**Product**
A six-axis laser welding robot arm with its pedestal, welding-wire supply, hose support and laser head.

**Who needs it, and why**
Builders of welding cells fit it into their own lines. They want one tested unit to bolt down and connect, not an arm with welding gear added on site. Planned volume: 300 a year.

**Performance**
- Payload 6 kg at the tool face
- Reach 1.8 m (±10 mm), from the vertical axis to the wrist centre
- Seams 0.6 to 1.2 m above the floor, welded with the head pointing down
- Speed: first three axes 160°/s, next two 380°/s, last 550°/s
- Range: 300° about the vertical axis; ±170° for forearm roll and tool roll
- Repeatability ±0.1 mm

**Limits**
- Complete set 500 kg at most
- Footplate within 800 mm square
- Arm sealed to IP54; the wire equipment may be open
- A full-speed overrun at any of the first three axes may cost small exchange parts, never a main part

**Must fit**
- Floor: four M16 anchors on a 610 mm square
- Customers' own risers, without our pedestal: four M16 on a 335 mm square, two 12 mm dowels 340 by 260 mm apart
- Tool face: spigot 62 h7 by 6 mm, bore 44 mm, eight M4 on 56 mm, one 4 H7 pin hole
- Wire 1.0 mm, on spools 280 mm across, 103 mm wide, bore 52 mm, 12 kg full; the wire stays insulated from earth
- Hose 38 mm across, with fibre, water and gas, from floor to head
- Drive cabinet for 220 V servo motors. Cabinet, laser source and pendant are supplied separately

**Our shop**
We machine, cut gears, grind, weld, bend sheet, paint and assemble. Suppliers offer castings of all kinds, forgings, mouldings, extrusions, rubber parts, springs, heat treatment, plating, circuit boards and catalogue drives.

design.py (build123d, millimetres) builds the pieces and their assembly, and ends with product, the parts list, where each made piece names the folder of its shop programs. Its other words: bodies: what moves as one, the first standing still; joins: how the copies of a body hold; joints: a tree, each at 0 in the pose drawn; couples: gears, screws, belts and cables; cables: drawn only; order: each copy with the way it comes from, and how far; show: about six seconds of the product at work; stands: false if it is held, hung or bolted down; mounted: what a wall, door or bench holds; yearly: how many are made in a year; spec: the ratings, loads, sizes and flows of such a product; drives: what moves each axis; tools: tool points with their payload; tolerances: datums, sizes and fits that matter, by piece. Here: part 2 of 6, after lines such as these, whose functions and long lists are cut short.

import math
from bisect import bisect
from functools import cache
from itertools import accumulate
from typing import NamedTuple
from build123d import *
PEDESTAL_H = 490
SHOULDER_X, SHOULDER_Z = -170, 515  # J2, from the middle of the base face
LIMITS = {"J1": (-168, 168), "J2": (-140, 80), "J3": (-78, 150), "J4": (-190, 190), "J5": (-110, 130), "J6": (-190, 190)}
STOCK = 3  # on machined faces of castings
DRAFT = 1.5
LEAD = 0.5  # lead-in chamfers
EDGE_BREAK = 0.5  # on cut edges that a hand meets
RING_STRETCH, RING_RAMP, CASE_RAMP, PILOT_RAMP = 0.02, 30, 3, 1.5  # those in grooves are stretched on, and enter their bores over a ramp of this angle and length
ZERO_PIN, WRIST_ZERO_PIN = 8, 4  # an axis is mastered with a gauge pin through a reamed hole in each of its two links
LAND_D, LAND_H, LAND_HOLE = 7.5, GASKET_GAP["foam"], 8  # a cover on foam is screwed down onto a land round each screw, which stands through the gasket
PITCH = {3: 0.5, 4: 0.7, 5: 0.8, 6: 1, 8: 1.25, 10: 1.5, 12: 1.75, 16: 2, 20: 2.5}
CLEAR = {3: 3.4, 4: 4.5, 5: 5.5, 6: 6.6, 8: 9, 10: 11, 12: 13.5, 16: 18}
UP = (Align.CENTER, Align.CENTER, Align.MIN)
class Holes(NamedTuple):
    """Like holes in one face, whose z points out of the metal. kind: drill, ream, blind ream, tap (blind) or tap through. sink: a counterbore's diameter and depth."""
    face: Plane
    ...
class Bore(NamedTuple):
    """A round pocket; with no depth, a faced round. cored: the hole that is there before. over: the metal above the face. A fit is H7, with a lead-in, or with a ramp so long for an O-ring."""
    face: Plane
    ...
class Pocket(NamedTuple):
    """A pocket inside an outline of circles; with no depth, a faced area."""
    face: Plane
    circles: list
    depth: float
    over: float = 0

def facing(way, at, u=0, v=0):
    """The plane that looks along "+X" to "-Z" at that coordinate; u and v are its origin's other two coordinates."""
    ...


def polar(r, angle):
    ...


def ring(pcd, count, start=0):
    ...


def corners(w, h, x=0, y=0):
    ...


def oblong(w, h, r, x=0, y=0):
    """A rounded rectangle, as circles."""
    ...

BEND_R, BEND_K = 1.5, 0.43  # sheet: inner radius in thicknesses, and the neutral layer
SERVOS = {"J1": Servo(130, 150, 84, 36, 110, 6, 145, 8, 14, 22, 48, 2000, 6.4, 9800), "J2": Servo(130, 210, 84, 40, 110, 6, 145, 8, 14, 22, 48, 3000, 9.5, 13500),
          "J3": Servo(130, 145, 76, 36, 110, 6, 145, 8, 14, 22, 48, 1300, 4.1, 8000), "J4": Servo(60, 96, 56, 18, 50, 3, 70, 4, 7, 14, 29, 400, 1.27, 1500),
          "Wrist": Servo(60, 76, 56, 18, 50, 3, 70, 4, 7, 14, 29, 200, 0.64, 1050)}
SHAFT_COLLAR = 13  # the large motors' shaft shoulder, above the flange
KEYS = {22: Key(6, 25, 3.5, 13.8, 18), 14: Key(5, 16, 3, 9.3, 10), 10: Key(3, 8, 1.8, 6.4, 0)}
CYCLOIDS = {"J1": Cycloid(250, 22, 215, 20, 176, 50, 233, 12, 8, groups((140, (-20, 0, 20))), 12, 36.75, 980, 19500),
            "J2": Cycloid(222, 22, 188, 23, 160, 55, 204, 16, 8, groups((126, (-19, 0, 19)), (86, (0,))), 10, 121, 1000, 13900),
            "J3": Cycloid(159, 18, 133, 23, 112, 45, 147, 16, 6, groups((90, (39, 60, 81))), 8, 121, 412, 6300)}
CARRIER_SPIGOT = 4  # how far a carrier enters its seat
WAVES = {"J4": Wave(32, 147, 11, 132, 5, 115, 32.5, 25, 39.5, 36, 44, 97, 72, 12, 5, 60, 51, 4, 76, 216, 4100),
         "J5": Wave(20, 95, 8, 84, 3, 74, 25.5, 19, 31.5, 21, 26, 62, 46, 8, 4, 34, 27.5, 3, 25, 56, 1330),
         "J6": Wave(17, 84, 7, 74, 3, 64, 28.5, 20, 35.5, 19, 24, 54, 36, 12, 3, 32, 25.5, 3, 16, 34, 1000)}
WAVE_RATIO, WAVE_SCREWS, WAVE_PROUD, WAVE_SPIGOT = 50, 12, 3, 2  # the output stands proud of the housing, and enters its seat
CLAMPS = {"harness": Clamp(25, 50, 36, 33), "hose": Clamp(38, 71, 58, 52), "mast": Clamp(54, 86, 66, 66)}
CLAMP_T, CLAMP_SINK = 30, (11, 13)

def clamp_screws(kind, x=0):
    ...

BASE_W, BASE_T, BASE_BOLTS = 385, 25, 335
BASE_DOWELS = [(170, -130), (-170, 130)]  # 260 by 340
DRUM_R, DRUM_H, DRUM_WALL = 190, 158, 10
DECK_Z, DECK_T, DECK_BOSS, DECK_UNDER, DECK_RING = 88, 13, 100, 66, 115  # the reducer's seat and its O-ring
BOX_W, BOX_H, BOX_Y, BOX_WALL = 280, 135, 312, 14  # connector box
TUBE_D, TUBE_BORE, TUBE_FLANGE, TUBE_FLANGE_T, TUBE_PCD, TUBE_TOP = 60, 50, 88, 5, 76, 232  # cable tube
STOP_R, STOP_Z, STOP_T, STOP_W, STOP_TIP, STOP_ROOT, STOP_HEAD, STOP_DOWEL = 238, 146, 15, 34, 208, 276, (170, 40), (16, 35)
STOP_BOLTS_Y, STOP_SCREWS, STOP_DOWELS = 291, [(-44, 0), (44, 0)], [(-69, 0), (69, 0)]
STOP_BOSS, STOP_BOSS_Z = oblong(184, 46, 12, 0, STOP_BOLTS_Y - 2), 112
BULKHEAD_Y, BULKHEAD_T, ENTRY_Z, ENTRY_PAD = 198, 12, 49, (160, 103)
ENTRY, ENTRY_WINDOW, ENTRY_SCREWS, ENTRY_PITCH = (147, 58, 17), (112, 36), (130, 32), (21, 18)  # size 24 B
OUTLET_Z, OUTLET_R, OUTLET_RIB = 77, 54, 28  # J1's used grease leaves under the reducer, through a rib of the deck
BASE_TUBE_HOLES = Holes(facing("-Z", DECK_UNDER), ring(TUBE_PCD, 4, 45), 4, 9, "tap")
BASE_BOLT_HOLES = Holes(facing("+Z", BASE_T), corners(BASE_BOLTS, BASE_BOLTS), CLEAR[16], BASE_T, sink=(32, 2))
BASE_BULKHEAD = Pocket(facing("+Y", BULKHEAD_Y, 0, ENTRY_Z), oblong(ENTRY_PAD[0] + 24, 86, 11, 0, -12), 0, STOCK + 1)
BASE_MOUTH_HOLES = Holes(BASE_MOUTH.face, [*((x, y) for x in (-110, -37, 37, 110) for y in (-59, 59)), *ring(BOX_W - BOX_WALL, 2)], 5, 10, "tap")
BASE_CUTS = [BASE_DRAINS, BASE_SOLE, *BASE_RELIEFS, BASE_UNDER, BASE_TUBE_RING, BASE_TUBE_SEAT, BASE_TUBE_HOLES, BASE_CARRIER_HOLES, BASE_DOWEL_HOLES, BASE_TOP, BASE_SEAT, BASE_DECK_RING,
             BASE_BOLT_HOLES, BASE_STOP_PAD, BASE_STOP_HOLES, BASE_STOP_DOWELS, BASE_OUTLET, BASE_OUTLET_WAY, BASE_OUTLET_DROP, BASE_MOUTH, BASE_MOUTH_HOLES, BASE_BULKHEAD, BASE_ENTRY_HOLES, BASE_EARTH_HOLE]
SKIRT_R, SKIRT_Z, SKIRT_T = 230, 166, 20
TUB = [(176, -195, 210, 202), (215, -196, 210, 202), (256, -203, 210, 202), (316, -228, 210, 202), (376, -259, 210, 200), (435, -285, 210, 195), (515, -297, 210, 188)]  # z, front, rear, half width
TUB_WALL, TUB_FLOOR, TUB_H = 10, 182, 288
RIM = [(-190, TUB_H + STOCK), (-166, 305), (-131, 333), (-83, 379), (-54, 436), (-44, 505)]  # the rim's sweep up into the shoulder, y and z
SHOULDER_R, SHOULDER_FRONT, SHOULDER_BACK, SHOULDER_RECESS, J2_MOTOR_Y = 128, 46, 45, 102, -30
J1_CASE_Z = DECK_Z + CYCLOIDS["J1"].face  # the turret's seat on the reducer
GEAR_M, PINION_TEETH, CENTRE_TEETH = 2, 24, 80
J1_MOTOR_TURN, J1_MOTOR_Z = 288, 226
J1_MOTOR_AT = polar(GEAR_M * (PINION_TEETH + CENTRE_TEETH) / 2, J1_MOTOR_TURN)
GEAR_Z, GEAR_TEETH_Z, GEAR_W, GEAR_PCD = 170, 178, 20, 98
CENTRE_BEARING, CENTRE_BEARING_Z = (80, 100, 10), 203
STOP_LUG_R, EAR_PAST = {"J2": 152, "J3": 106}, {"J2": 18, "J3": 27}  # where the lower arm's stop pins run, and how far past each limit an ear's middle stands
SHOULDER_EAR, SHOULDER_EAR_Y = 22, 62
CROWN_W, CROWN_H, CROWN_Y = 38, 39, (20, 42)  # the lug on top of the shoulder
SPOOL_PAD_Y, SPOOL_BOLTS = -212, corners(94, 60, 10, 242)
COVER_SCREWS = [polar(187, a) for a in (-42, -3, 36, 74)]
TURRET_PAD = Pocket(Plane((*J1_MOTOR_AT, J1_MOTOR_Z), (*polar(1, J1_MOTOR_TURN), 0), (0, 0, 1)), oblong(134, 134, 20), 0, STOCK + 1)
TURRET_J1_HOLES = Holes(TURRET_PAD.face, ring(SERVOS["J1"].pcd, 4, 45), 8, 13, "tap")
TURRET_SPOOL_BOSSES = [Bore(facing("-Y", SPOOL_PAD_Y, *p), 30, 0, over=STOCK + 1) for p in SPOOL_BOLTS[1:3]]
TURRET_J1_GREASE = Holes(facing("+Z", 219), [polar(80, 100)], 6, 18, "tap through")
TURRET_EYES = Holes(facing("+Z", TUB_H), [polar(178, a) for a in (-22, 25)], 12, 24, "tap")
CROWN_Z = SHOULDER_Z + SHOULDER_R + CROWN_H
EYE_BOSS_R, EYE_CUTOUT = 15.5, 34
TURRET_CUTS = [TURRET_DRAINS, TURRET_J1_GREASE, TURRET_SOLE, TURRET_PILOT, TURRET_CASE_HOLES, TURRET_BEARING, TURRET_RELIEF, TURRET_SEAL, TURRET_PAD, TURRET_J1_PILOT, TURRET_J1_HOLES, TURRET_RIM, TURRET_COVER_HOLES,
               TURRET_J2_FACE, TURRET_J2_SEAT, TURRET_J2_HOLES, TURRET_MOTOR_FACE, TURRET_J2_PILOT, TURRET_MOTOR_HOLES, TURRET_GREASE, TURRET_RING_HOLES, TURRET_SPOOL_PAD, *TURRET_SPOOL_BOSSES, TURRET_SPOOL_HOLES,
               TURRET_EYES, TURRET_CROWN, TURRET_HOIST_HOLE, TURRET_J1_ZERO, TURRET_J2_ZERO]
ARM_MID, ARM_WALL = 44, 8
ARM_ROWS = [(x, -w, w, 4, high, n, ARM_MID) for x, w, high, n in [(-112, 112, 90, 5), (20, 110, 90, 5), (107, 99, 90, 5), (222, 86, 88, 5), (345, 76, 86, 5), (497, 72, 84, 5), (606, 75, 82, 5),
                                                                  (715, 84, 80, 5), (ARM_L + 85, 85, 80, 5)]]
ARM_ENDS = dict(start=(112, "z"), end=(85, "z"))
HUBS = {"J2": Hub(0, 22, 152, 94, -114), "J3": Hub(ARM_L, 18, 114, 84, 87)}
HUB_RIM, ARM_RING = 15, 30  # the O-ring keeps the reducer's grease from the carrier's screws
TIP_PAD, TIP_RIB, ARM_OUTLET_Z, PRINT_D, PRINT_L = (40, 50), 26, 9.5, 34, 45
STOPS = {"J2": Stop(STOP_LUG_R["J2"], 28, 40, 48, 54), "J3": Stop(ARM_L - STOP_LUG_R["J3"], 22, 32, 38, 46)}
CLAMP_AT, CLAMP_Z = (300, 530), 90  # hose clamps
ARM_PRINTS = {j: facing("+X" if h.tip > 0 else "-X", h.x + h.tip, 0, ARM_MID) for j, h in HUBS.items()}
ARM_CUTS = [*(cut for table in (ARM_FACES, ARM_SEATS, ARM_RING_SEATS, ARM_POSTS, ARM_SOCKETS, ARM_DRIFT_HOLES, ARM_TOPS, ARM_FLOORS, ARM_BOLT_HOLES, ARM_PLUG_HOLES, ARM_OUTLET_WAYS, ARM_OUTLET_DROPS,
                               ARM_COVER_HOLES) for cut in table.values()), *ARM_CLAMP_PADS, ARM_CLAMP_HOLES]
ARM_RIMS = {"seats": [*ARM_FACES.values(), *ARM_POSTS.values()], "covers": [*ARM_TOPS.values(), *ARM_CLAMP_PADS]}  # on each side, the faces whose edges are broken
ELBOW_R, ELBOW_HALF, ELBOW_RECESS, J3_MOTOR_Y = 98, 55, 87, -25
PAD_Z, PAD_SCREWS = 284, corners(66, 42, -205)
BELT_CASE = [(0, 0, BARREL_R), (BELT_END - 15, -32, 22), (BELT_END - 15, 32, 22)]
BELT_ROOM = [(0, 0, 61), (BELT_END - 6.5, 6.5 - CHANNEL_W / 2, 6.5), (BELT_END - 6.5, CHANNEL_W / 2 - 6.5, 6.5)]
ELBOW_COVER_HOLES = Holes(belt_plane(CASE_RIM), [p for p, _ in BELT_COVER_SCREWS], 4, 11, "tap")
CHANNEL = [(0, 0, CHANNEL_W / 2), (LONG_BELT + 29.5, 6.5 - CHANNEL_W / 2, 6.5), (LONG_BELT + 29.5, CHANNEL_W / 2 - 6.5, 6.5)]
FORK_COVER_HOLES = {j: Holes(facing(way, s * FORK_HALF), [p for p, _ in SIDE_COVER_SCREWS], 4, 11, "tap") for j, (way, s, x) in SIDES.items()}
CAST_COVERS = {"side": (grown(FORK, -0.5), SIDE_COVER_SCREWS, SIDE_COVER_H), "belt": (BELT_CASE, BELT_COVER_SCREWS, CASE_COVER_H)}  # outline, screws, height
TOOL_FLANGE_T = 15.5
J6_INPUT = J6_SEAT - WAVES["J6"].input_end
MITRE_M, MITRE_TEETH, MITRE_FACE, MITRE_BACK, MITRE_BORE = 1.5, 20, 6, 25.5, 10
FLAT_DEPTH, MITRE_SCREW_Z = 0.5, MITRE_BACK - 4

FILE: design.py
MITRE_KEY_Z, PULLEY_KEY_Z = 15, 68
MITRE_KEYWAY, PULLEY_KEYWAY = (Pocket(facing("-X", -MITRE_BORE / 2, 0, z), [(0, -key.wide / 2, key.wide / 2), (0, key.wide / 2 - key.long, key.wide / 2)], key.sink, 0.2)
                               for key in [KEYS[MITRE_BORE]] for z in (MITRE_KEY_Z, PULLEY_KEY_Z))  # across from the flats
STUB_SHAFT_RECESS = Bore(facing("+Z", J6_INPUT + 3), WAVES["J6"].in_d + 0.02, 3)
STUB_SHAFT_BOLTS = Holes(facing("-Z", J6_INPUT - 4), ring(WAVES["J6"].in_pcd, 6), CLEAR[3], 4)
TOOL_SPIGOT, TOOL_SPIGOT_L, TOOL_BORE, TOOL_PCD = 62, 6, 44, 56
TOOL_FLANGE = ([(84, TOOL_FLANGE_T - TOOL_SPIGOT_L), (TOOL_SPIGOT - 0.02, TOOL_FLANGE_T)], [(67, -WAVE_SPIGOT), (WAVES["J6"].out_d + 0.02, 0), (28, 5), (TOOL_BORE, TOOL_FLANGE_T)], -8)
TOOL_FLANGE_BOLTS = Holes(facing("+Z", 5), ring(WAVES["J6"].out_pcd, WAVES["J6"].out_count), CLEAR[3], 5)
TOOL_HOLES = Holes(facing("+Z", TOOL_FLANGE_T), ring(TOOL_PCD, 8, 22.5), 4, 9, "tap")
TOOL_PIN = Holes(facing("+Z", TOOL_FLANGE_T), [(TOOL_PCD / 2 - 1, 0)], 4, 6, "blind ream")
TOOL_ZERO = Holes(facing("+X", TOOL_FLANGE[0][0][0] / 2, 0, 3), [(0, 0)], WRIST_ZERO_PIN, 5, "blind ream")

# ---------------------------------------------------------------- J1 gears and tube
PINION_Z, PINION_W, PINION_L = J1_MOTOR_Z - SERVOS["J1"].shaft_l - 1, 22, SERVOS["J1"].shaft_l + 1 - SHAFT_COLLAR
PINION = ([(GEAR_M * (PINION_TEETH + 2), PINION_W), (38, PINION_L)], [(SERVOS["J1"].shaft + 0.01, PINION_L)], 0)
CENTRE_GEAR = ([(112, GEAR_TEETH_Z), (GEAR_M * (CENTRE_TEETH + 2), GEAR_TEETH_Z + GEAR_W), (85, CENTRE_BEARING_Z), (CENTRE_BEARING[0] + 0.01, CENTRE_BEARING_Z + CENTRE_BEARING[2])],
               [(80.02, GEAR_Z + 4), (TUBE_D + 5, CENTRE_BEARING_Z + CENTRE_BEARING[2])], GEAR_Z)
CENTRE_GEAR_BOLTS = Holes(facing("+Z", GEAR_TEETH_Z + GEAR_W), ring(GEAR_PCD, 6), CLEAR[5], GEAR_TEETH_Z + GEAR_W - GEAR_Z, sink=(10, 6))
BACKLASH = 0.1
CABLE_TUBE = ([(TUBE_FLANGE, DECK_UNDER), (TUBE_D - 0.02, TUBE_TOP)], [(TUBE_BORE, TUBE_TOP)], DECK_UNDER - TUBE_FLANGE_T)
CABLE_TUBE_BOLTS = Holes(facing("-Z", DECK_UNDER - TUBE_FLANGE_T), BASE_TUBE_HOLES.at, CLEAR[4], TUBE_FLANGE_T)
TUBE_RAMP = (6, 20)  # length and angle of the cone that opens the seal's lip, to DIN 3760
STOP_BLOCK_BOLTS = Holes(facing("+Z", STOP_T), STOP_SCREWS, CLEAR[10], STOP_T)
STOP_BLOCK_DOWELS = Holes(STOP_BLOCK_BOLTS.face, STOP_DOWELS, STOP_DOWEL[0] + 0.03, STOP_T, "ream")
STOP_BLOCK_ZERO = Holes(STOP_BLOCK_BOLTS.face, [(0, STOP_R - STOP_BOLTS_Y)], ZERO_PIN, STOP_T, "ream")

# ---------------------------------------------------------------- pedestal
FLOOR_W, TOP_W, PEDESTAL_T, ANCHORS, VENT_D = 700, 390, 20, 610, 60
COLUMN_W, COLUMN_WALL = 250, 8
BRACE_W, BRACE_WALL, BRACE_LEAN, BRACE_TOP = 55, 3, 18, 163
TOP_T = 22  # the robot's seat is faced once the pedestal is welded, from a plate thicker by the stock
COLUMN_H = PEDESTAL_H - PEDESTAL_T - TOP_T
FLOOR_HOLES = Holes(facing("+Z", PEDESTAL_T), corners(ANCHORS, ANCHORS), CLEAR[16], PEDESTAL_T)
TOP_FACE = Pocket(facing("+Z", TOP_T), oblong(TOP_W + 8, TOP_W + 8, 5), 0, STOCK)
TOP_UNDER = facing("-Z", 0)
TOP_HOLES = Holes(TOP_FACE.face, BASE_BOLT_HOLES.at, 16, TOP_T, "tap through")
TOP_DOWELS = Holes(TOP_FACE.face, BASE_DOWELS, 11.97, TOP_T, "ream")
PILOT_D = 6  # both plates' large holes are drilled in two goes; between them the pilot holes take the fixture's screws

# ---------------------------------------------------------------- connector plate, seen from outside
PANEL_W, PANEL_H, PANEL_T = BOX_W - 2, BOX_H - 2, 4
# The encoders' battery and its board lie outside the plate under a cover of their own, so that the box stays shut when the pack is changed
BATTERY_ROOM, BATTERY_ROOM_AT, BATTERY_WALL, BATTERY_EAR = (186, 46, 34), (26, -28), 2.5, (9, 3.4)
BATTERY_LAND_FILLET = 0.6
BATTERY_SPAN, BATTERY_COVER_W = BATTERY_ROOM[0] + 2 * BATTERY_WALL + BATTERY_EAR[0], BATTERY_ROOM[1] + 2 * BATTERY_WALL
BATTERY_COVER = oblong(BATTERY_SPAN + BATTERY_EAR[0], BATTERY_COVER_W, 5)
BATTERY_COVER_HOLES = Holes(facing("+Z", BATTERY_EAR[1]), corners(BATTERY_SPAN, 28), 4, BATTERY_EAR[1] + LAND_H)
GASKETS = {"panel": (oblong(PANEL_W, PANEL_H, 5), oblong(BOX_W - 2 * BOX_WALL, BOX_H - 2 * BOX_WALL - 1, 10), BASE_MOUTH_HOLES, CLEAR[5]), "belt": (BELT_CASE, BELT_ROOM, ELBOW_COVER_HOLES, CLEAR[4]),
           "side": (CAST_COVERS["side"][0], CHANNEL, FORK_COVER_HOLES["J5"], LAND_HOLE),
           "battery": (oblong(BATTERY_SPAN, BATTERY_COVER_W, 5), oblong(BATTERY_ROOM[0], BATTERY_ROOM[1] - 2, 2), BATTERY_COVER_HOLES, LAND_HOLE)}  # outline, opening, screws, and the holes for them
PLUG_AT, PLUG_CUTOUTS, PLUG_SCREWS, PLUG_DEEP = [(-52, 26), (74, 26)], [(108, 35), (60, 35)], [(130, 32), (83, 32)], 16  # bulkhead housings: size 24 B for power, 10 B for the encoders
SOCKET_AT, SOCKET_D = (-102, -27), 20
PACK_AT, PACK_SCREWS, BACKUP_LEAD_AT, SMALL_GROMMET = (-30, -28), 62, (112, -28), (8, 4, 9)  # the grommet's hole, its bore, and the bead that is pushed through
EARTH_AT, LUG_T, LUG_L, TOOTHED_WASHER = (-86, -44), 0.8, 15, (11, 6.4, 0.7)  # the earth stud, on bare metal
BATTERY_BOARD, BATTERY_BOARD_AT, BOARD_T, BOARD_CORNER, BOARD_INSET, BOARD_POST = (96, 42), (56, -28), 1.6, 2, 4.5, 7


def board_holes(size, at=(0, 0)):
    return corners(size[0] - 2 * BOARD_INSET, size[1] - 2 * BOARD_INSET, *at)


PANEL_PLUG_HOLES = Holes(facing("+Z", PANEL_T), [p for at, span in zip(PLUG_AT, PLUG_SCREWS) for p in corners(*span, *at)], 4, PANEL_T, "tap through")
PANEL_BOARD_HOLES = Holes(PANEL_PLUG_HOLES.face, board_holes(BATTERY_BOARD, BATTERY_BOARD_AT), 3, PANEL_T, "tap through")
PANEL_PACK_HOLES = Holes(PANEL_PLUG_HOLES.face, [(PACK_AT[0] + side * PACK_SCREWS / 2, PACK_AT[1]) for side in (-1, 1)], 3, PANEL_T, "tap through")
PANEL_COVER_HOLES = Holes(facing("+Z", PANEL_T, *BATTERY_ROOM_AT), BATTERY_COVER_HOLES.at, 4, PANEL_T, "tap through")
TURRET_COVER_R, TURRET_COVER = 203, [(112, -220), (220, -220), (220, 220), (18, 220), (18, 100), (-42, 20), (-42, -28), (-16, -45), (112, -3)]
TURRET_COVER_T, HARNESS_CLAMP_AT = 3, (62, 140)
# The cover roofs the cable tube. The cables turn freely in its entry, a guide ring that keeps them off the tube's lip and whose bristles keep spatter out
TUBE_ENTRY_D, TUBE_ENTRY_BORE, TUBE_ENTRY_RIM, TUBE_ENTRY_PROUD, TUBE_ENTRY_SLIT, TUBE_ENTRY_PLAY = 60, 48, 66, 4, 5, 0.3
IN_TUBE = {"harness": (-6, 6), "J1 power": (18, 0), "J2 power": (8, -15), "J1 encoder": (-5, -19), "J2 encoder": (-14, -14)}  # at the tube's foot, and all the way up at J1 = 0
HARNESS_CLAMP_HOLES = Holes(Plane((*HARNESS_CLAMP_AT, TURRET_COVER_T), (0, 1, 0), (0, 0, 1)), clamp_screws("harness"), CLEAR[6], TURRET_COVER_T)
# The cables' first hold on the turret is a rubber grip in a clamp, which is tightened at J1 = 0. It sits on a mast that is welded onto the cover, behind the spool
MAST_W, MAST_WALL, MAST_X, MAST_H, MAST_MITRE, MAST_DRAIN = 25, 2, 150, 250, 60, 10
MAST_PLATE, MAST_PLATE_T, MAST_GRIP_SQUEEZE, MAST_GRIP_RIM = (60, 90), 6, 2, 60
MAST_PLATE_HOLES = Holes(facing("+Z", MAST_PLATE_T), clamp_screws("mast"), 6, MAST_PLATE_T, "tap through")
# Lower on the mast a harness clamp carries the four leads that loop back to the J1 and J2 motors, in a wrap that fills its bore; the wrap is left out
RETURN_CLAMP_Z, IN_RETURN_CLAMP = 180, {"J1 power": (0, 7), "J2 power": (0, -6), "J1 encoder": (9, 1), "J2 encoder": (-9, 1)}
MAST_HOLES = Holes(facing("-Y", -MAST_W / 2, 0, RETURN_CLAMP_Z), clamp_screws("harness"), CLEAR[6], MAST_WALL)
# Its nuts bear on spacers that pass through the far wall, so that they don't crush the tube
MAST_SPACER = (12, 6.4, 25)
MAST_SPACER_HOLES = Holes(facing("+Y", MAST_W / 2, 0, RETURN_CLAMP_Z), MAST_HOLES.at, 12.5, MAST_WALL)

# ---------------------------------------------------------------- spool and its bracket, which leans back; origin on the spool's axis
SPOOL_AT, SPOOL_LEAN, SPOOL_D, SPOOL_W, SPOOL_BORE, SPOOL_Z, GUARD_D = (88, 443), 20, 282, 103, 52, 20, 324
ARM_T, BRACKET_LEFT, BRACKET_RIGHT, BRACKET_TOP, BRACKET_ARM, BRACKET_NECK, BRACKET_FLANGE = 6, -76, 70, 214, 175, 182, 105
BRACKET_SOLE, BRACKET_FORK = 191, (15, 226, 17)
CONDUIT_AT = (122, SPOOL_Z + SPOOL_W / 2)
COUPLING_THREAD, GUARD_OPEN = 12, (-30, 45)
GUARD_NOTCH, GUARD_NOTCH_W = 55, 50  # the turn and width to which the guard's wall is notched for the wire of a nearly empty spool

# ---------------------------------------------------------------- feeder, control box and boom, in the elbow's coordinates
FOOT_T, FOOT_HALF, FOOT_X, FOOT_H = 4, 48, (-262, -125), 42
FOOT_SIDE = [(-262, 14), (-254, 24), (-205, FOOT_H), (16, FOOT_H), (8, 24), (-113, 24), (-125, 14)]  # x and height
FRAME_T, FRAME_W, FRAME_H, FRAME_DEEP, FRAME_X, FRAME_BACK, FRAME_CLAMP_Y = 3, 196, 200, 118, -27, 58, 57
FRAME_Z = PAD_Z + FOOT_H + FRAME_H / 2
WIRE_Y, WIRE_Z, ROLL_D, ROLL_X = -11, 84, 34, (-18, 34)  # in the frame
ROLLS = [(x, WIRE_Y + side * ROLL_D / 2) for x in ROLL_X for side in (-1, 1)]
GEARBOX_SCREWS = [(sum(ROLL_X) / 2 + side * 48, -52) for side in (-1, 1)]
FEED_MOTOR_AT, FEED_MOTOR_D, FEED_SCREWS = (8, -28), 64, corners(112, 60, 6, -20)
WIRE_D, ROLL_GAP, ROLL_GROOVE = 1, 0.3, 0.5  # the V grooves of a pair leave 0.92 for the wire
ARM_PIVOT, PRESSURE_ARM_T, PRESSURE_AT = (-19, 8), 8, (32, 11)  # each upper roll rides on an arm that a sprung knob presses down; from that roll, outward and up
# The wire is kept from earth: by a plate under the drive, bushes round its screws, lined couplings, and the block that holds the guide at the head
INSULATOR, INSULATOR_T = oblong(156, 116, 4, 0, -9), 6
BUSH_HOLE, BUSH_FLANGE, BUSH_T, BUSH_L, SMALL_WASHER = 9, 14, 2, 5, (12, 6.4, 1.6)
FRAME_CLAMP_HOLES = Holes(facing("-Z", 0, 0, FRAME_CLAMP_Y), clamp_screws("hose"), CLEAR[6], FRAME_T)
CASE_T, CASE_W, CASE_H, CASE_DEEP, CASE_FACE_Y, CASE_FOOT, CASE_FEET = 2, 174, 178, 76, -62, 15, corners(116, 42, 0, -25)
CASE_Z = FRAME_Z + FRAME_H / 2 + CASE_FOOT + CASE_H / 2
FRAME_CASE_HOLES = Holes(facing("+Y", FRAME_H / 2, 0, FRAME_BACK), CASE_FEET, CLEAR[6], FRAME_T)
CLINCH_D, STANDOFF_L = 4.2, 8  # self-clinching M3 nuts and standoffs
BEZEL, SCREEN, DISPLAY_WINDOW = (106, 94), (88, 76), (90, 78)
CASE_DISPLAY_HOLES = Holes(facing("-Z", 0, 0, -5), corners(BEZEL[0] - 8, BEZEL[1] - 8), CLINCH_D, CASE_T)
LID_W, LID_H, LID_FLANGE, LID_SCREW_IN, LID_SCREW_SPAN, LID_CABLE_AT = CASE_W - 2 * CASE_T - 0.2, CASE_H - 2 * CASE_T - 1, 20, 13, 110, (0, -56)
FEEDER_BOARD, FEEDER_BOARD_AT = (110, 70), (0, 20)
LID_BOARD_HOLES = Holes(facing("+Z", CASE_T), board_holes(FEEDER_BOARD, FEEDER_BOARD_AT), CLINCH_D, CASE_T)
LID_SIDE_HOLES = [Holes(facing(way, side * LID_W / 2, 0, LID_SCREW_IN), [(-LID_SCREW_SPAN / 2, 0), (LID_SCREW_SPAN / 2, 0)], CLINCH_D, CASE_T) for way, side in (("+X", 1), ("-X", -1))]
BOOM_W, BOOM_WALL, BOOM_X, BOOM_Z, BOOM_REACH, STAY_H = 25, 2, -186, 792, 286, 150
STAY_X = FRAME_X - (FRAME_W + BOOM_W) / 2
BOOM_H = BOOM_Z - PAD_Z - FOOT_T
BOOM_EYE = Holes(facing("+X", BOOM_W / 2, 0, BOOM_REACH - 12), [(0, 0)], CLEAR[6], BOOM_W)

# ---------------------------------------------------------------- laser head and its bracket: z out of the tool face, x toward the head
MOUNT_D, MOUNT_T = 70, 15
MOUNT = ([(MOUNT_D, MOUNT_T)], [(TOOL_SPIGOT + 0.02, 0), (16, MOUNT_T)], -5)
MOUNT_BOLTS = Holes(facing("+Z", MOUNT_T), TOOL_HOLES.at, CLEAR[4], MOUNT_T, sink=(8, 6))
MOUNT_HOLES = Holes(facing("+Z", MOUNT_T), ring(36, 4, 45), 6, MOUNT_T, "tap through")
FLANGE_PIN, FLANGE_PIN_PROUD = (4, 12), 6  # the flange's spigot centres the mount, and a diamond pin clocks it
PIN_END_PLAY = 0.5  # each locating pin is shut in between two blind holes
MOUNT_PIN = Holes(facing("-Z", 0), TOOL_PIN.at, FLANGE_PIN[0], FLANGE_PIN_PROUD + PIN_END_PLAY, "blind ream")
HEAD_DOWEL, DOWEL_PROUD = (5, 16), 8  # a dowel and a diamond pin locate the bracket on the mount, and a second pair the head on the bracket
DIAMOND_PLAY, DIAMOND_LAND, DIAMOND_RELIEF = 0.04, 1, 0.8  # a diamond pin's lands stand across the line to its dowel or spigot, and leave 0.07 and more each way for their distance
MOUNT_DOWELS = Holes(facing("+Z", MOUNT_T), [(0, -18), (0, 18)], HEAD_DOWEL[0] - 0.02, HEAD_DOWEL[1] - DOWEL_PROUD, "blind ream")

HEAD_AT, HEAD_TILT, HEAD_HALF, HEAD_TIP = (130, 38), 12, 30, 300
HEAD_PANEL, HEAD_PANEL_AT, HEAD_PANEL_T = (72, 122), (54, 135), 8
HEAD_FRAME = Pos(HEAD_AT[0], 0, HEAD_AT[1]) * Rot(0, -HEAD_TILT, 0)
BLOCK_W, BLOCK_END, BLOCK_BACK, BLOCK_FOOT, BLOCK_FOOT_Z = 78, 63, -36, 14, (52, 114)
BLOCK_SIDES = {way: facing(way, side * BLOCK_W / 2, 0, BLOCK_END / 2) for way, side in (("-Y", -1), ("+Y", 1))}
HEAD_SCREWS = corners(20, 36, 94)  # along the head, and across it
BLOCK_BOLTS = Holes(facing("+Z", BLOCK_END), MOUNT_HOLES.at, CLEAR[6], BLOCK_END - MOUNT_T)
BLOCK_HEAD_BOLTS = Holes(Plane(HEAD_FRAME * Plane((-HEAD_HALF - BLOCK_FOOT, 0, 0), (0, 0, 1), (-1, 0, 0)).location), HEAD_SCREWS, CLEAR[5], BLOCK_FOOT)
BLOCK_DOWELS = Holes(facing("-Z", MOUNT_T), MOUNT_DOWELS.at, HEAD_DOWEL[0], DOWEL_PROUD + PIN_END_PLAY, "blind ream")
BLOCK_HEAD_DOWELS = MOUNT_DOWELS._replace(face=Plane(HEAD_FRAME * Plane((-HEAD_HALF, 0, 0), (0, 0, 1), (1, 0, 0)).location), at=[(94, 26), (94, -26)])
LINER_AT, LINER_D, GLAND_L = (46, -29), 7, 22  # a gland on the bracket takes the swing of the wire's liner, which runs on from there in a wide bow
BLOCK_LINER_HOLE = Holes(facing("+Z", BLOCK_END), [LINER_AT], LINER_D + 2, BLOCK_END - MOUNT_T)
BLOCK_GLAND_HOLE = Holes(facing("-Z", MOUNT_T), [(LINER_AT[0], -LINER_AT[1])], COUPLING_THREAD, 10, "tap")
# A short straight guide points at the laser's spot. It slides in an insulating block to set the tip's distance, and a cross slide under the head's motor box moves the wire over the spot
FOCUS, GUIDE_TILT, GUIDE_TURN, STICK_OUT, MOTOR_BOX_HALF, MOTOR_BOX_END = 320, 26, 215, 12, 24, 191
GUIDE_D, GUIDE_WALL, GUIDE_L, GUIDE_THREAD, LINER_COUPLING_L, TIP_L, TIP_THREAD = 6, 2, 100, 8, 26, 23, 7
STAGE_W, STAGE_H, STAGE_FOOT, STAGE_ASIDE = 25, 30, (42, 5), -30
STEADY_W, STEADY_T, STEADY_Y = 25, 14, (-44, 12)
STEADY_Z = MOTOR_BOX_END + STAGE_H
GUIDE_SLOPE = math.tan(math.radians(GUIDE_TILT))
STAGE_FRAME = Rot(0, 0, GUIDE_TURN) * Pos((FOCUS - STEADY_Z - STEADY_T / 2) * GUIDE_SLOPE, STAGE_ASIDE, MOTOR_BOX_END)  # on the head
STAGE_BOLTS = Holes(facing("+Z", STAGE_FOOT[1]), [(-17, -8), (17, 8)], CLEAR[4], STAGE_FOOT[1])
STAGE_HOLES = Holes(facing("+Z", STAGE_H), [(0, -7), (0, 7)], 4, 8, "tap through")
STEADY_BOLTS = Holes(facing("+Z", STEADY_T, 0, STAGE_ASIDE), STAGE_HOLES.at, CLEAR[4], STEADY_T)
GUIDE_AXIS = Plane(Pos(0, 0, STEADY_T / 2) * Rot(0, -GUIDE_TILT, 0))  # in the block
STEADY_BORE = Holes(GUIDE_AXIS.offset(10.5), [(0, 0)], GUIDE_D + 0.02, 21, "ream", (9, 5))
STEADY_SET_HOLE = Holes(facing("+Y", STEADY_Y[1], 0, STEADY_T / 2), [(0, 0)], 4, STEADY_Y[1] - 1, "tap through")

# ---------------------------------------------------------------- other bought parts
NUTS = {6: (10, 5.2), 12: (18, 10.8), 16: (24, 14.8)}  # ISO 4032
CENTRE_HOLES = Holes(facing("-Z", J1_CASE_Z - GEAR_Z), ring(GEAR_PCD, 6), 5, 9, "tap through")
MOTOR_TO_SEAT = {"J2": SHOULDER_BACK - J2_MOTOR_Y, "J3": ELBOW_HALF - J3_MOTOR_Y}
END_BOLT = 80
MITRE_SET_SCREW = Plane((MITRE_BORE / 2 + 5, 0, MITRE_SCREW_Z), (0, 1, 0), (1, 0, 0))
CLAMP_BOLTS = {kind: Holes(facing("+Z", c.high), clamp_screws(kind), CLEAR[6], c.high, sink=CLAMP_SINK) for kind, c in CLAMPS.items()}
FEED_HOLES = Holes(facing("-Z", FRAME_T + INSULATOR_T), [(x, -y) for x, y in FEED_SCREWS], 6, 14, "tap through")
HEAD_HOLES = Holes(Plane((-HEAD_HALF, 0, 0), (0, 0, 1), (-1, 0, 0)), HEAD_SCREWS, 5, 12, "tap through")
HEAD_DOWEL_HOLES = Holes(HEAD_HOLES.face, BLOCK_HEAD_DOWELS.at, HEAD_DOWEL[0], DOWEL_PROUD + PIN_END_PLAY)
HEAD_STAGE_HOLES = Holes(Plane(STAGE_FRAME), STAGE_BOLTS.at, 4, 9, "tap through")
PINION_TURN = 10.5  # the pinion's turn at which its teeth mesh
ANCHOR_H, DOWEL = 50, (12, 40)
END_WASHER, SHAFT_SPACER, BOARD_SPACER, CASE_SPACER, BOLT_WASHER = (30, CLEAR[6], 5), (13, 10.1, 3), (6, 3.2, BOARD_POST), (12, 6.4, CASE_FOOT), (30, 17, 3)
END_SCREW = (6, 20, 13.44, 3.72)  # ISO 10642, sunk in the pinion's washer, 5 above the cast floor: thread, length, and the head's diameter and height
LONG_COUPLING, SHORT_COUPLING = 150, 34
HARNESS_LAY = 125  # the turn with which its cables are laid round each other, from the mast to the elbow
LANE_R, LANE_TURNS = 8.7, {name: 45 * k for k, name in enumerate(["J6 power", "J5 power", "J6 encoder", "J5 encoder", "J4 encoder", "J3 encoder", "feeder", "J4 power"])}  # round J3's power cable
CASE_GROOVE, PILOT_GROOVE = -8.4, 3  # the O-rings of reducers and motors
HEAD_SCREEN = (48, 92)
J4_SOCKETS = {"encoder": Plane((*polar(SERVOS["J4"].cap_d / 2, 85), -SERVOS["J4"].length - SERVOS["J4"].cap_l / 2), (0, 0, 1), (*polar(1, 85), 0)),  # under the J4 motor: in its cap,
              "power": Plane((0, SERVOS["J4"].frame / 2, -72), (0, 0, 1), (0, 1, 0))}  # and beside its brake
J4_PLUG_D, J4_PLUG_STEM, J4_PLUG_END = 12, 4, (26, 12)
LIFTING_EYE = (12, 20.5, 30, 54, 30, 53)  # DIN 580: thread, its length, collar, the ring's outside and inside, height


# ================================================================ modelling helpers
def outline(circles):
    """The face that a belt drawn anticlockwise round these circles (x, y, r) encloses; a negative r is a hollow, 0 a corner."""
    pairs = list(zip(circles, circles[1:] + circles[:1]))
    normals = [math.atan2(b[1] - a[1], b[0] - a[0]) - math.acos((a[2] - b[2]) / math.dist(a[:2], b[:2])) for a, b in pairs]
    spot = lambda c, turn: (c[0] + c[2] * math.cos(turn), c[1] + c[2] * math.sin(turn), 0)
    edges = []
    for k, (a, b) in enumerate(pairs):
        first, last = normals[k - 1], normals[k]
        sweep = (last - first) % math.tau if a[2] > 0 else -((first - last) % math.tau)
        if a[2]:
            edges.append(Edge.make_three_point_arc(spot(a, first), spot(a, first + sweep / 2), spot(a, last)))
        edges.append(Edge.make_line(spot(a, last), spot(b, last)))
    return Face(Wire(edges))


def turned(points, round_by=0, at=Plane.XY):
    """The solid that a half section of (r, z) points sweeps about the plane's z; round_by rounds its corners off the axis."""
    with BuildPart() as part:
        with BuildSketch(Plane(at.origin, at.x_dir, -at.y_dir)) as half:
            Polygon(*points, align=None)
            if round_by:
                fillet([v for v in half.vertices() if v.X > 0.01], round_by)
        revolve(axis=Axis(at.origin, at.z_dir))
    return part.part


def stepped(steps, start=0, lead=LEAD):
    """One side of a half section from (diameter, end) steps. A negative lead chamfers a bore's edges, a positive one a shaft's."""
    points, z = [], start
    for k, (d, end) in enumerate(steps):
        proud = [not 0 <= n < len(steps) or (d - steps[n][0]) * math.copysign(1, lead) > 2.1 * abs(lead) for n in (k - 1, k + 1)]
        points += [(d / 2 - lead, z), (d / 2, z + abs(lead))] if proud[0] and lead else [(d / 2, z)]
        points += [(d / 2, end - abs(lead)), (d / 2 - lead, end)] if proud[1] and lead else [(d / 2, end)]
        z = end
    return points


def half_section(outside, inside=None, start=0, lead=LEAD):
    """A turned piece's half section from its outer and inner steps, with chamfered edges."""
    bore = stepped(inside, start, -lead) if inside else [(0, start), (0, outside[-1][1])]
    return stepped(outside, start, lead) + bore[::-1]


def block(circles, high, at=Plane.XY, edge=0, draft=DRAFT):
    """A cast block on an outline or a circle (x, y, r), drafted toward its top, whose edge is rounded."""
    sole = lambda cs: outline(cs) if len(cs) > 1 else Face(Wire.make_circle(cs[0][2])).translate(cs[0][:2])
    solid = Solid.extrude_taper(sole(circles), (0, 0, high), draft) if draft else Solid.extrude(sole(circles), (0, 0, high))
    if edge:
        solid = solid.fillet(edge, solid.faces().sort_by(Axis.Z)[-1].edges())
    return solid.moved(at.location)


def slab(circles, back, front, edge=0, draft=DRAFT):
    """Two such blocks back to back on the plane y = 0; the outline is given in x and z."""
    flipped = [(x, -z, r) for x, z, r in circles[::-1]]
    return block(circles, front, facing("-Y", 0), edge, draft).fuse(block(flipped, back, facing("+Y", 0), edge, draft))


def cutters(cut):
    """The room that one machined feature takes."""
    rod = lambda d, top, bottom, at=(0, 0): Solid.make_cylinder(d / 2, top - bottom, Plane((*at, bottom)))
    if isinstance(cut, Pocket):
        rooms = [Solid.extrude(outline(cut.circles).translate((0, 0, -cut.depth)), (0, 0, cut.depth + cut.over))]
    elif isinstance(cut, Bore):
        rooms = [rod(cut.d, cut.over, -cut.depth)]
        if cut.fit:
            long, wide = (cut.ramp, cut.ramp * math.tan(math.radians(RING_RAMP))) if cut.ramp else (LEAD, LEAD)
            rooms.append(Solid.make_cone(cut.d / 2, cut.d / 2 + wide, long, Plane((0, 0, -long))))
    else:
        rooms = [rod(cut.d, 0, -cut.depth, p) for p in cut.at]
        if cut.kind == "blind ream":
            rooms += [rod(ream_drill(cut.d), -cut.depth, -cut.depth - 1, p) for p in cut.at]
        if cut.kind == "tap":
            rooms += [rod(tap_drill(cut.d), -cut.depth, -cut.depth - 3 * PITCH[cut.d], p) for p in cut.at]
        if cut.sink[0]:
            rooms += [rod(cut.sink[0], 0, -cut.sink[1], p) for p in cut.at]
    return [room.moved(cut.face.location) for room in rooms]


def tap_drill(d):
    return round(d - PITCH[d] + 0.01, 1)


def ream_drill(d):
    return round(d - 0.2, 1) if d < 13 else round(d) - 0.5


def machine(*cuts):
    """Takes faces, bores, pockets and holes out of the part that is being built."""
    for cut in cuts:
        add(cutters(cut), mode=Mode.SUBTRACT, clean=False)


def rim(part, plane):
    """The outer edge of the piece's face that lies in this plane, round its origin."""
    faces = [face for face in part.faces().filter_by(GeomType.PLANE) if all(abs(plane.to_local_coords(Vector(v)).Z) < 0.001 for v in face.vertices())]
    return max((face.outer_wire() for face in faces if Face(face.outer_wire()).is_inside(plane.origin)), key=lambda wire: wire.length)


def break_rims(part, *planes):
    """Breaks the outer edges of these faces of the part that is being built."""
    chamfer([edge for plane in planes for edge in rim(part.part, plane).edges()], EDGE_BREAK)


def threads(*cuts):
    """The tapped holes among these features, as the product lists them."""
    spot = lambda cut, p, z: list(cut.face.from_local_coords((*p, z)))
    return [{"male": False, "d": c.d, "pitch": PITCH[c.d], "from": spot(c, p, 0), "to": spot(c, p, -c.depth)} for c in cuts if isinstance(c, Holes) and "tap" in c.kind for p in c.at]


def seats(place, holes, lift=0):
    """Where the screws of these holes bear: on the face, in the counterbore, or lift above on what they clamp."""
    return [place * holes.face.location * Pos(*p, lift - holes.sink[1]) for p in holes.at]


def bend_zone(t, angle=90):
    """The length of flat that a bend takes; the inner radius is BEND_R thicknesses."""
    return math.radians(abs(angle)) * t * (BEND_R + BEND_K)


def fold_line(outside, t):
    """Where a square bend's line lies in the flat, for a flange whose outer face stands at outside."""
    return outside - t * (BEND_R + 1) + bend_zone(t) / 2


def flange_edge(outside, high, t):
    """Where a point of that flange lies in the flat, high above the sheet's underside."""
    return fold_line(outside, t) + bend_zone(t) / 2 + high - t * (BEND_R + 1)


def folded(flat, t, folds):
    """A sheet of thickness t on z = 0 with its flanges bent up."""
    sheet = rest = Solid.extrude(flat.face(), (0, 0, t))
    flanges, far = [], 2000
    for fold in folds:
        along, zone = Vector(fold.b) - Vector(fold.a), bend_zone(t, fold.angle)
        at = Plane(fold.a, along.normalized(), (0, 0, 1))
        beyond = lambda y: Solid.make_box(2 * far, far, 3 * t, Plane((-far, y - far, -t))).moved(at.location)
        hinge = Axis(at.from_local_coords((0, zone / 2, t * (BEND_R + 1))), -at.x_dir)
        leaf = sheet.intersect(beyond(-zone / 2)).solids()[0].translate(at.y_dir * zone).rotate(hinge, fold.angle)
        root = Face(Wire.make_polygon([at.from_local_coords((x, zone / 2, z)) for x, z in corners(along.length, t, along.length / 2, t / 2)]))
        rest = rest.cut(beyond(zone / 2))
        flanges += [Solid.revolve(root, fold.angle, hinge), leaf]
    return rest.fuse(*flanges).clean()


def section(x, y0, y1, z0, z1, n, mid, slope, side):
    """The outline across X at x: y0 to y1 wide at height mid, z0 to z1 high. n: 2 an ellipse, 3 full, 6 nearly square; (above, below) if they differ. Both halves lean in from mid by slope, the draft."""
    y, half, edges = (y0 + y1) / 2, (y1 - y0) / 2, []
    for high, power in zip((z1 - mid, z0 - mid), n if isinstance(n, tuple) else (n, n)):
        if abs(high) < 1e-6:
            edges.append(Edge.make_line((x, y1, mid), (x, y0, mid)))
            continue
        lean = min(slope * abs(high), 0.6 * half)
        turns = [k * math.pi / 400 for k in range(401)]
        rise = [abs(math.sin(t)) ** (2 / power) if 0 < k < 400 else 0 for k, t in enumerate(turns)]
        fine = [Vector(x, y + (half - lean * r) * math.copysign(abs(math.cos(t)) ** (2 / power), math.cos(t)), mid + high * r) for t, r in zip(turns, rise)]
        run = [0, *accumulate((b - a).length for a, b in zip(fine, fine[1:]))]
        spots = [(bisect(run, s := run[-1] * k / 12) - 1, s) for k in range(1, 12)]
        points = [fine[0], *(fine[i] + (fine[i + 1] - fine[i]) * ((s - run[i]) / (run[i + 1] - run[i])) for i, s in spots), fine[-1]]
        ways = [Vector(0, -lean, way * high).normalized() * (run[-1] / 12) for way in (1, -1)]
        edges.append(Edge.make_spline(points, ways, parameters=list(range(13)), scale=False))
    return Wire([edges[side < 0], Edge.make_line((x, y0, mid), (x, y1, mid))] if side else edges)


def rounded(s, depth, how):
    """Rows that close the end s over depth: a "dome", a barrel about "y" or "z" (which narrows at its tip, for draft), or "flat" with an edge of that radius."""
    x, y0, y1, z0, z1, n, mid = s
    y, out = (y0 + y1) / 2, []
    for f in (0.12, 0.2, 0.3, 0.4, 0.5, 0.6, 0.7, 0.8, 0.87, 0.93, 0.97, 0.99, 1):
        fy, fz = {"dome": (f, f), "y": (1, f), "z": (f, 1 - (1 - f) ** 4 * 1.3), "flat": (1, 1)}[how]
        edge = abs(depth) * (1 - f) * (how == "flat")
        out.append((x + depth * (1 - math.sqrt(1 - f * f)), y + (y0 - y) * fy + edge, y + (y1 - y) * fy - edge, mid + (z0 - mid) * fz + edge, mid + (z1 - mid) * fz - edge, n, mid))
    return out


def even(rows):
    """Rows at even steps, on curves that pass through the given ones and never overshoot them: a loft through uneven sections bulges."""
    flat = [(*r[:5], *(r[5] if isinstance(r[5], tuple) else (r[5], r[5])), r[6]) for r in rows]
    steps = [math.hypot(b[0] - a[0], max(abs(v - u) for u, v in zip(a[1:5], b[1:5]))) for a, b in zip(flat, flat[1:])]
    rates = [[(v - u) / h for u, v in zip(a, b)] for a, b, h in zip(flat, flat[1:], steps)]
    slopes = [rates[0], *([2 * p * q / (p + q) if p * q > 0 else 0 for p, q in zip(a, b)] for a, b in zip(rates, rates[1:])), rates[-1]]
    out, count = [], min(max(round(sum(steps) / 15), 20), 40)
    for i in range(count):
        s, k = i * sum(steps) / (count - 1), 0
        while k < len(steps) - 1 and s > steps[k]:
            s, k = s - steps[k], k + 1
        t, h = s / steps[k], steps[k]
        r = [(1 + 2 * t) * (1 - t) ** 2 * a + t * (1 - t) ** 2 * h * p + t * t * (3 - 2 * t) * b + t * t * (t - 1) * h * q for a, b, p, q in zip(flat[k], flat[k + 1], slopes[k], slopes[k + 1])]
        out.append((*r[:5], (r[5], r[6]), r[7]))
    return out


def laid(rows, wall, start, end, past):
    rows = [(*r[:5], r[5] if len(r) > 5 else 2.5, r[6] if len(r) > 6 else (r[3] + r[4]) / 2) for r in rows]
    if wall:
        slope = lambda k, i: (rows[min(k + 1, len(rows) - 1)][i] - rows[max(k - 1, 0)][i]) / (rows[min(k + 1, len(rows) - 1)][0] - rows[max(k - 1, 0)][0])
        rows = [(r[0], *(r[i] + wall * math.hypot(1, slope(k, i)) * (1 if i % 2 else -1) for i in range(1, 5)), *r[5:]) for k, r in enumerate(rows)]
    for way, how in ((1, start), (-1, end)):
        first, rest = (rows[0], rows[1:]) if way > 0 else (rows[-1], rows[-2::-1])
        first = (first[0] + way * (wall if how else -past * bool(wall)), *first[1:])
        rows = ((rounded(first, way * max(how[0] - wall, 1), how[1]) if how else [first]) + rest)[::way]
    return even(rows)


def body(rows, wall=0.0, start=None, end=None, side=0, past=1.0, draft=1.5, at=Plane.XY):
    """A smooth solid along X through rows (x, y0, y1, z0, z1, n, mid); n and mid may be left off; mid = z0 (a flat bottom) is for solid bodies with square or dome ends only.
    start, end: (depth, "dome", "y", "z" or "flat") closes that end inside the first or last x, round or with an edge radius, and the next row lies further in than depth; None cuts it square and leaves it open.
    With wall: the room inside, which runs past an open end. side: 1 or -1 gives only what lies above or below mid; a room then reaches 1 past it, so that a half shell is the one less the other. at: where X, Y and Z lie."""
    rows = [(*r[:6], r[6] - side * bool(wall)) for r in laid(rows, wall, start, end, past)]
    near = [(rows[max(k - 1, 0)], rows[min(k + 1, len(rows) - 1)]) for k in range(len(rows))]
    steep = [min(math.hypot(1, max(abs(b[1] - a[1]), abs(b[2] - a[2])) / (b[0] - a[0])), 4) for a, b in near]
    return Solid.make_loft([at * section(*r, math.tan(math.radians(draft)) * s, side) for r, s in zip(rows, steep)])


# ================================================================ base and turret
@cache
def base_outside():
    sole, lean = facing("+Z", -STOCK), DRUM_H * math.tan(math.radians(DRAFT))
    with BuildPart() as part:
        add(block(oblong(BASE_W, BASE_W, 16), BASE_T + STOCK, sole, 3))
        add(turned([(0, 10), (DRUM_R + 1.5, 10), (DRUM_R + 1.5 - lean, DRUM_H), (DRUM_R - DRUM_WALL, DRUM_H), (DRUM_R - DRUM_WALL - 2, DECK_Z), (DECK_BOSS + 3, DECK_Z),
                    (DECK_BOSS, DECK_Z + CARRIER_SPIGOT + STOCK), (0, DECK_Z + CARRIER_SPIGOT + STOCK)], 2.5))
        box = block(oblong(BOX_W + 6, 220, 8, 0, BOX_Y + STOCK + 3 - 110), BOX_H + STOCK, sole, 4)
        add(box.cut(Solid.make_cylinder(DRUM_R - 7, DRUM_H, facing("+Z", 20))))
        add(block(STOP_BOSS, STOP_Z + STOCK - BOX_H + 3, facing("+Z", BOX_H - 3)))
        add(block(oblong(86, OUTLET_RIB, 4, 43 - DRUM_R + 4), 6, facing("+Z", DECK_Z - 3)))
    return part.part


@cache
def base_room():
    """The room under the deck and in the connector box, open below and at the box's mouth."""
    under = DECK_Z - DECK_T
    with BuildPart() as part:
        add(turned([(0, -40), (158, -40), (162, 14), (DRUM_R - DRUM_WALL, 26), (DRUM_R - DRUM_WALL - 2, under), (DECK_BOSS + 6, under), (DECK_BOSS, DECK_UNDER - STOCK), (26, DECK_UNDER - STOCK),
                    (25, DECK_Z + 45), (0, DECK_Z + 45)]))
        with BuildSketch(facing("+Y", 100, 0, (under + BOX_WALL) / 2)):  # tunnel for the harness
            RectangleRounded(200, under - BOX_WALL - 2, 10)
        extrude(amount=BULKHEAD_Y - BULKHEAD_T - 100)
        with BuildSketch(facing("+Y", DRUM_R + 4, 0, (BOX_H + 2) / 2)):
            RectangleRounded(BOX_W - 2 * BOX_WALL, BOX_H - 2 * BOX_WALL - 2, 10)
        extrude(amount=BOX_Y - DRUM_R + 20)
        with BuildSketch(facing("+Y", BULKHEAD_Y + STOCK, 0, ENTRY_PAD[1] / 2)):  # pad of the entry frame
            RectangleRounded(*ENTRY_PAD, 8)
        extrude(amount=-BULKHEAD_T, mode=Mode.SUBTRACT)
        with BuildSketch(BASE_BULKHEAD.face):
            RectangleRounded(*ENTRY_WINDOW, 4)
        extrude(amount=BULKHEAD_T + 2, both=True)
        add(block(STOP_BOSS, BOX_H - STOP_BOSS_Z, facing("+Z", STOP_BOSS_Z), draft=0), mode=Mode.SUBTRACT)
        add(block(oblong(90, OUTLET_RIB, 4, 45 - DRUM_R + 4), DECK_T, facing("+Z", DECK_UNDER - 2), draft=0), mode=Mode.SUBTRACT)
    return part.part


@cache
def make_base():
    with BuildPart() as part:
        add(base_outside())
        add(base_room(), mode=Mode.SUBTRACT)
        machine(*BASE_CUTS)
    return part.part


@cache
def tub(inset=0):
    """The turret's wall, which leans forward under the shoulder; with an inset, its inside."""
    rows = [(max(z, TUB_FLOOR) if inset > 0 else z, front + inset * (1.1 if z > 300 else 1), rear - inset, half - inset) for z, front, rear, half in TUB]
    ovals = [Wire.make_ellipse((rear - front) / 2, half, Plane(((front + rear) / 2, 0, z))) for z, front, rear, half in rows]
    return Solid.make_loft(ovals)


@cache
def over_rim(reach=340):
    """All that lies above the tub's rim: it sweeps up on the motor's side, and drops away under the lower arm."""
    top, level = SHOULDER_Z + 200, TUB_H + STOCK
    with BuildPart() as part:
        with BuildSketch(facing("+X", -reach)):
            with BuildLine():
                Spline(*RIM, tangents=[(1, 0.35), (0.08, 1)])
                Polyline(RIM[-1], (SHOULDER_BACK - 5, RIM[-1][1]), (SHOULDER_BACK - 5, 380), (90, level), (reach, level), (reach, top), (-reach, top), (-reach, level), RIM[0])
            make_face()
        extrude(amount=2 * reach)
        with Locations((reach / 2, 0, level)):
            Box(reach, 2 * reach, top - level, align=UP)
    return part.part


@cache
def turret_foot():
    """Skirt, floor and the boss over the reducer, with the stop lug in front and the zero tab behind."""
    with BuildPart() as part:
        add(turned([(0, J1_CASE_Z - STOCK - 12), (131, J1_CASE_Z - STOCK + 0.5), (135, 149), (166, SKIRT_Z - 5), (SKIRT_R, SKIRT_Z + 1), (SKIRT_R, SKIRT_Z + SKIRT_T - 1), (196, SKIRT_Z + SKIRT_T + 2),
                    (0, SKIRT_Z + SKIRT_T + 6)], 6))
        add(slab(oblong(30, 48, 6, -SKIRT_R + 8, SKIRT_Z + 6), 15, 15, 3))
        add(slab(oblong(36, 12, 4, SKIRT_R, SKIRT_Z + 10), 14, 14, 3))
        add(block(oblong(140, 52, 12), 36, facing("-Y", SPOOL_PAD_Y - STOCK + 36, 10, 204), 2))
        add([block([(0, 0, 12)], 36, boss.face.offset(STOCK - 36), 2) for boss in TURRET_SPOOL_BOSSES])
    return part.part


@cache
def shoulder():
    """The ring that holds the J2 drive, on its web and ribs."""
    hub, floor = lambda way, y: facing(way, y, SHOULDER_X, SHOULDER_Z), TUB_FLOOR - 4
    with BuildPart() as part:
        add(turned([(0, -SHOULDER_FRONT), (SHOULDER_R - 2, -SHOULDER_FRONT), (SHOULDER_R, 0), (SHOULDER_R - 2, SHOULDER_BACK + STOCK), (0, SHOULDER_BACK + STOCK)], 9, hub("+Y", 0)))
        web = [(-186, floor + 5, 5), (-80, floor + 5, 5), (-60, SHOULDER_Z - 10, 5), (-276, 437, 5), (-249, 376, 5), (-392, 215, -200)]
        add(slab(web, 8, 8))
        add(slab([(-112, floor + 4, 7), (-123, 420, 7)], 42, 42, 3))
        add(slab([(-79, floor + 4, 7), (-55, SHOULDER_Z - 20, 7)], 36, 34, 3))
        add(slab(oblong(CROWN_W + 1, 2 * CROWN_H, 5, SHOULDER_X, CROWN_Z + STOCK + 1 - CROWN_H), *CROWN_Y[::-1], 2))
        for limit, side in zip(LIMITS["J2"], (-1, 1)):  # ears that stop the buffer on the lower arm
            (x, z), (u, v) = (polar(r, limit + side * EAR_PAST["J2"] - 90) for r in (STOP_LUG_R["J2"], SHOULDER_R - 12))
            add(block([(x, z, SHOULDER_EAR + 2), (u, v, SHOULDER_EAR + 6)], SHOULDER_BACK - 1, hub("+Y", 0), 3))
            add(block([(x, z, SHOULDER_EAR)], SHOULDER_EAR_Y - 20, hub("+Y", 20), 3))
        add(block([(0, SHOULDER_RECESS - 8, 17)], 20, hub("-Y", J2_MOTOR_Y - STOCK - 1), draft=-3), mode=Mode.SUBTRACT)  # room for the grease gun
        add(turned([(0, -60), (SHOULDER_RECESS + 3, -60), (SHOULDER_RECESS - 3, J2_MOTOR_Y - STOCK), (49, J2_MOTOR_Y - STOCK), (49, -8), (84, -8), (87, 60), (0, 60)], 3, hub("+Y", 0)), mode=Mode.SUBTRACT)
    return part.part


@cache
def gear_housing():
    """The dome over the centre gear, the J1 motor's pad, and the bosses of the grease inlet, the cover's screws and the lifting eyes."""
    with BuildPart() as part:
        add(turned([(0, TUB_FLOOR - 4), (104, TUB_FLOOR - 4), (100, 214), (62, 216), (58, 229), (0, 229)], 4))
        add(block([(*TURRET_J1_GREASE.at[0], 9)], 8, TURRET_J1_GREASE.face.offset(-8)))
        add(block([(*J1_MOTOR_AT, 65)], J1_MOTOR_Z + STOCK + 0.5 - 178, facing("+Z", 178)))
        for x, y in TURRET_J1_HOLES.at:
            add(block([(x, y, 14)], J1_MOTOR_Z + STOCK + 0.5 - 178, TURRET_PAD.face.offset(178 - J1_MOTOR_Z)))
        for places, r in ((COVER_SCREWS, 10), (TURRET_EYES.at, EYE_BOSS_R)):  # they run down the wall to the floor, so that the tub's core leaves its box
            add([block([(x, y, r + 2), (1.06 * x + 3, 1.06 * y, r - 4)], TUB_H + STOCK - TUB_FLOOR + 0.5, facing("+Z", TUB_FLOOR - 1), draft=1) for x, y in places])
    return part.part


@cache
def gear_room():
    with BuildPart() as part:
        add(turned([(0, 95), (102, 95), (104.5, 158), (88, 158), (87, CENTRE_BEARING_Z - 1), (33, CENTRE_BEARING_Z - 1), (33, 240), (0, 240)]))
        add(turned([(0, 167), (40, 167), (42, 240), (0, 240)], 3, facing("+Z", 0, *J1_MOTOR_AT)))
    return part.part


@cache
def turret_casting():
    with BuildPart() as part:
        add(turret_foot())
        add(tub().cut(over_rim()))
        add(tub(TUB_WALL), mode=Mode.SUBTRACT)
        add(shoulder())
        add(gear_housing())
        add(gear_room(), mode=Mode.SUBTRACT)
    return part.part


@cache
def make_turret():
    with BuildPart() as part:
        add(turret_casting())
        machine(*TURRET_CUTS)
    return part.part


# ================================================================ lower arm
@cache
def arm_outside():
    with BuildPart() as part:
        add(body(ARM_ROWS, **ARM_ENDS))
        for joint, hub in HUBS.items():
            add(block([(0, 0, CYCLOIDS[joint].carrier / 2 + 12)], 30 + CARRIER_SPIGOT + STOCK, facing("-Z", 30, hub.x)))
            add(block([(0, 0, hub.hole / 2 + HUB_RIM + 1)], hub.top + STOCK - 60, facing("+Z", 60, hub.x)))
            add(block([(0, 0, STOPS[joint].post / 2 + 1)], 10 + CARRIER_SPIGOT + STOCK, facing("-Z", 10, STOPS[joint].x)))
            pad = oblong(*TIP_PAD, 6, hub.x + hub.tip - math.copysign(TIP_PAD[0] / 2, hub.tip))
            add([block(pad, ARM_MID + CARRIER_SPIGOT - 1, facing("-Z", ARM_MID), 3), block(pad, PRINT_D / 2 + 9, facing("+Z", ARM_MID), 3)])
        for way in ("+Z", "-Z"):  # flats for the vise
            add(block(oblong(64, 228, 4), 15, facing(way, ARM_MID), draft=1))
        for x in CLAMP_AT:
            add(block(oblong(34, 78, 8), CLAMP_Z + STOCK - 70, facing("+Z", 70, x), 2))
    return part.part

@cache
def arm_room():
    """The hollow through which the harness runs, open at a hand hole over each carrier's screws and at the core's print in each tip."""
    with BuildPart() as part:
        add(body(ARM_ROWS, ARM_WALL, **ARM_ENDS))
        for joint, hub in HUBS.items():
            for way, side in (("+Z", -1), ("-Z", 1)):  # the stop's post, narrowest at the parting
                add(block([(0, 0, STOPS[joint].post / 2 + 1)], ARM_MID, facing(way, ARM_MID * (1 + side), STOPS[joint].x)), mode=Mode.SUBTRACT)
            add(block(oblong(abs(hub.tip), TIP_RIB, 4, hub.x + hub.tip / 2), hub.floor + STOCK - 1, facing("+Z", 0), 3), mode=Mode.SUBTRACT)  # rib over the grease's way
            add(block([(0, 0, hub.hole / 2 + 6)], hub.floor + STOCK, facing("+Z", 0, hub.x), 3), mode=Mode.SUBTRACT)
            add(block([(0, 0, hub.hole / 2 + HUB_RIM - 1)], 30, facing("-Z", hub.top + 14, hub.x), 3), mode=Mode.SUBTRACT)
            add(Solid.make_cylinder(hub.hole / 2, 70, facing("+Z", hub.top - 26, hub.x)))
            add(Solid.make_cylinder(PRINT_D / 2, PRINT_L + 20, ARM_PRINTS[joint].offset(-20)))
    return part.part


@cache
def make_lower_arm():
    with BuildPart() as part:
        add(arm_outside())
        add(arm_room(), mode=Mode.SUBTRACT)
        machine(*ARM_CUTS)
        break_rims(part, *(cut.face for side in ARM_RIMS.values() for cut in side))
    return part.part
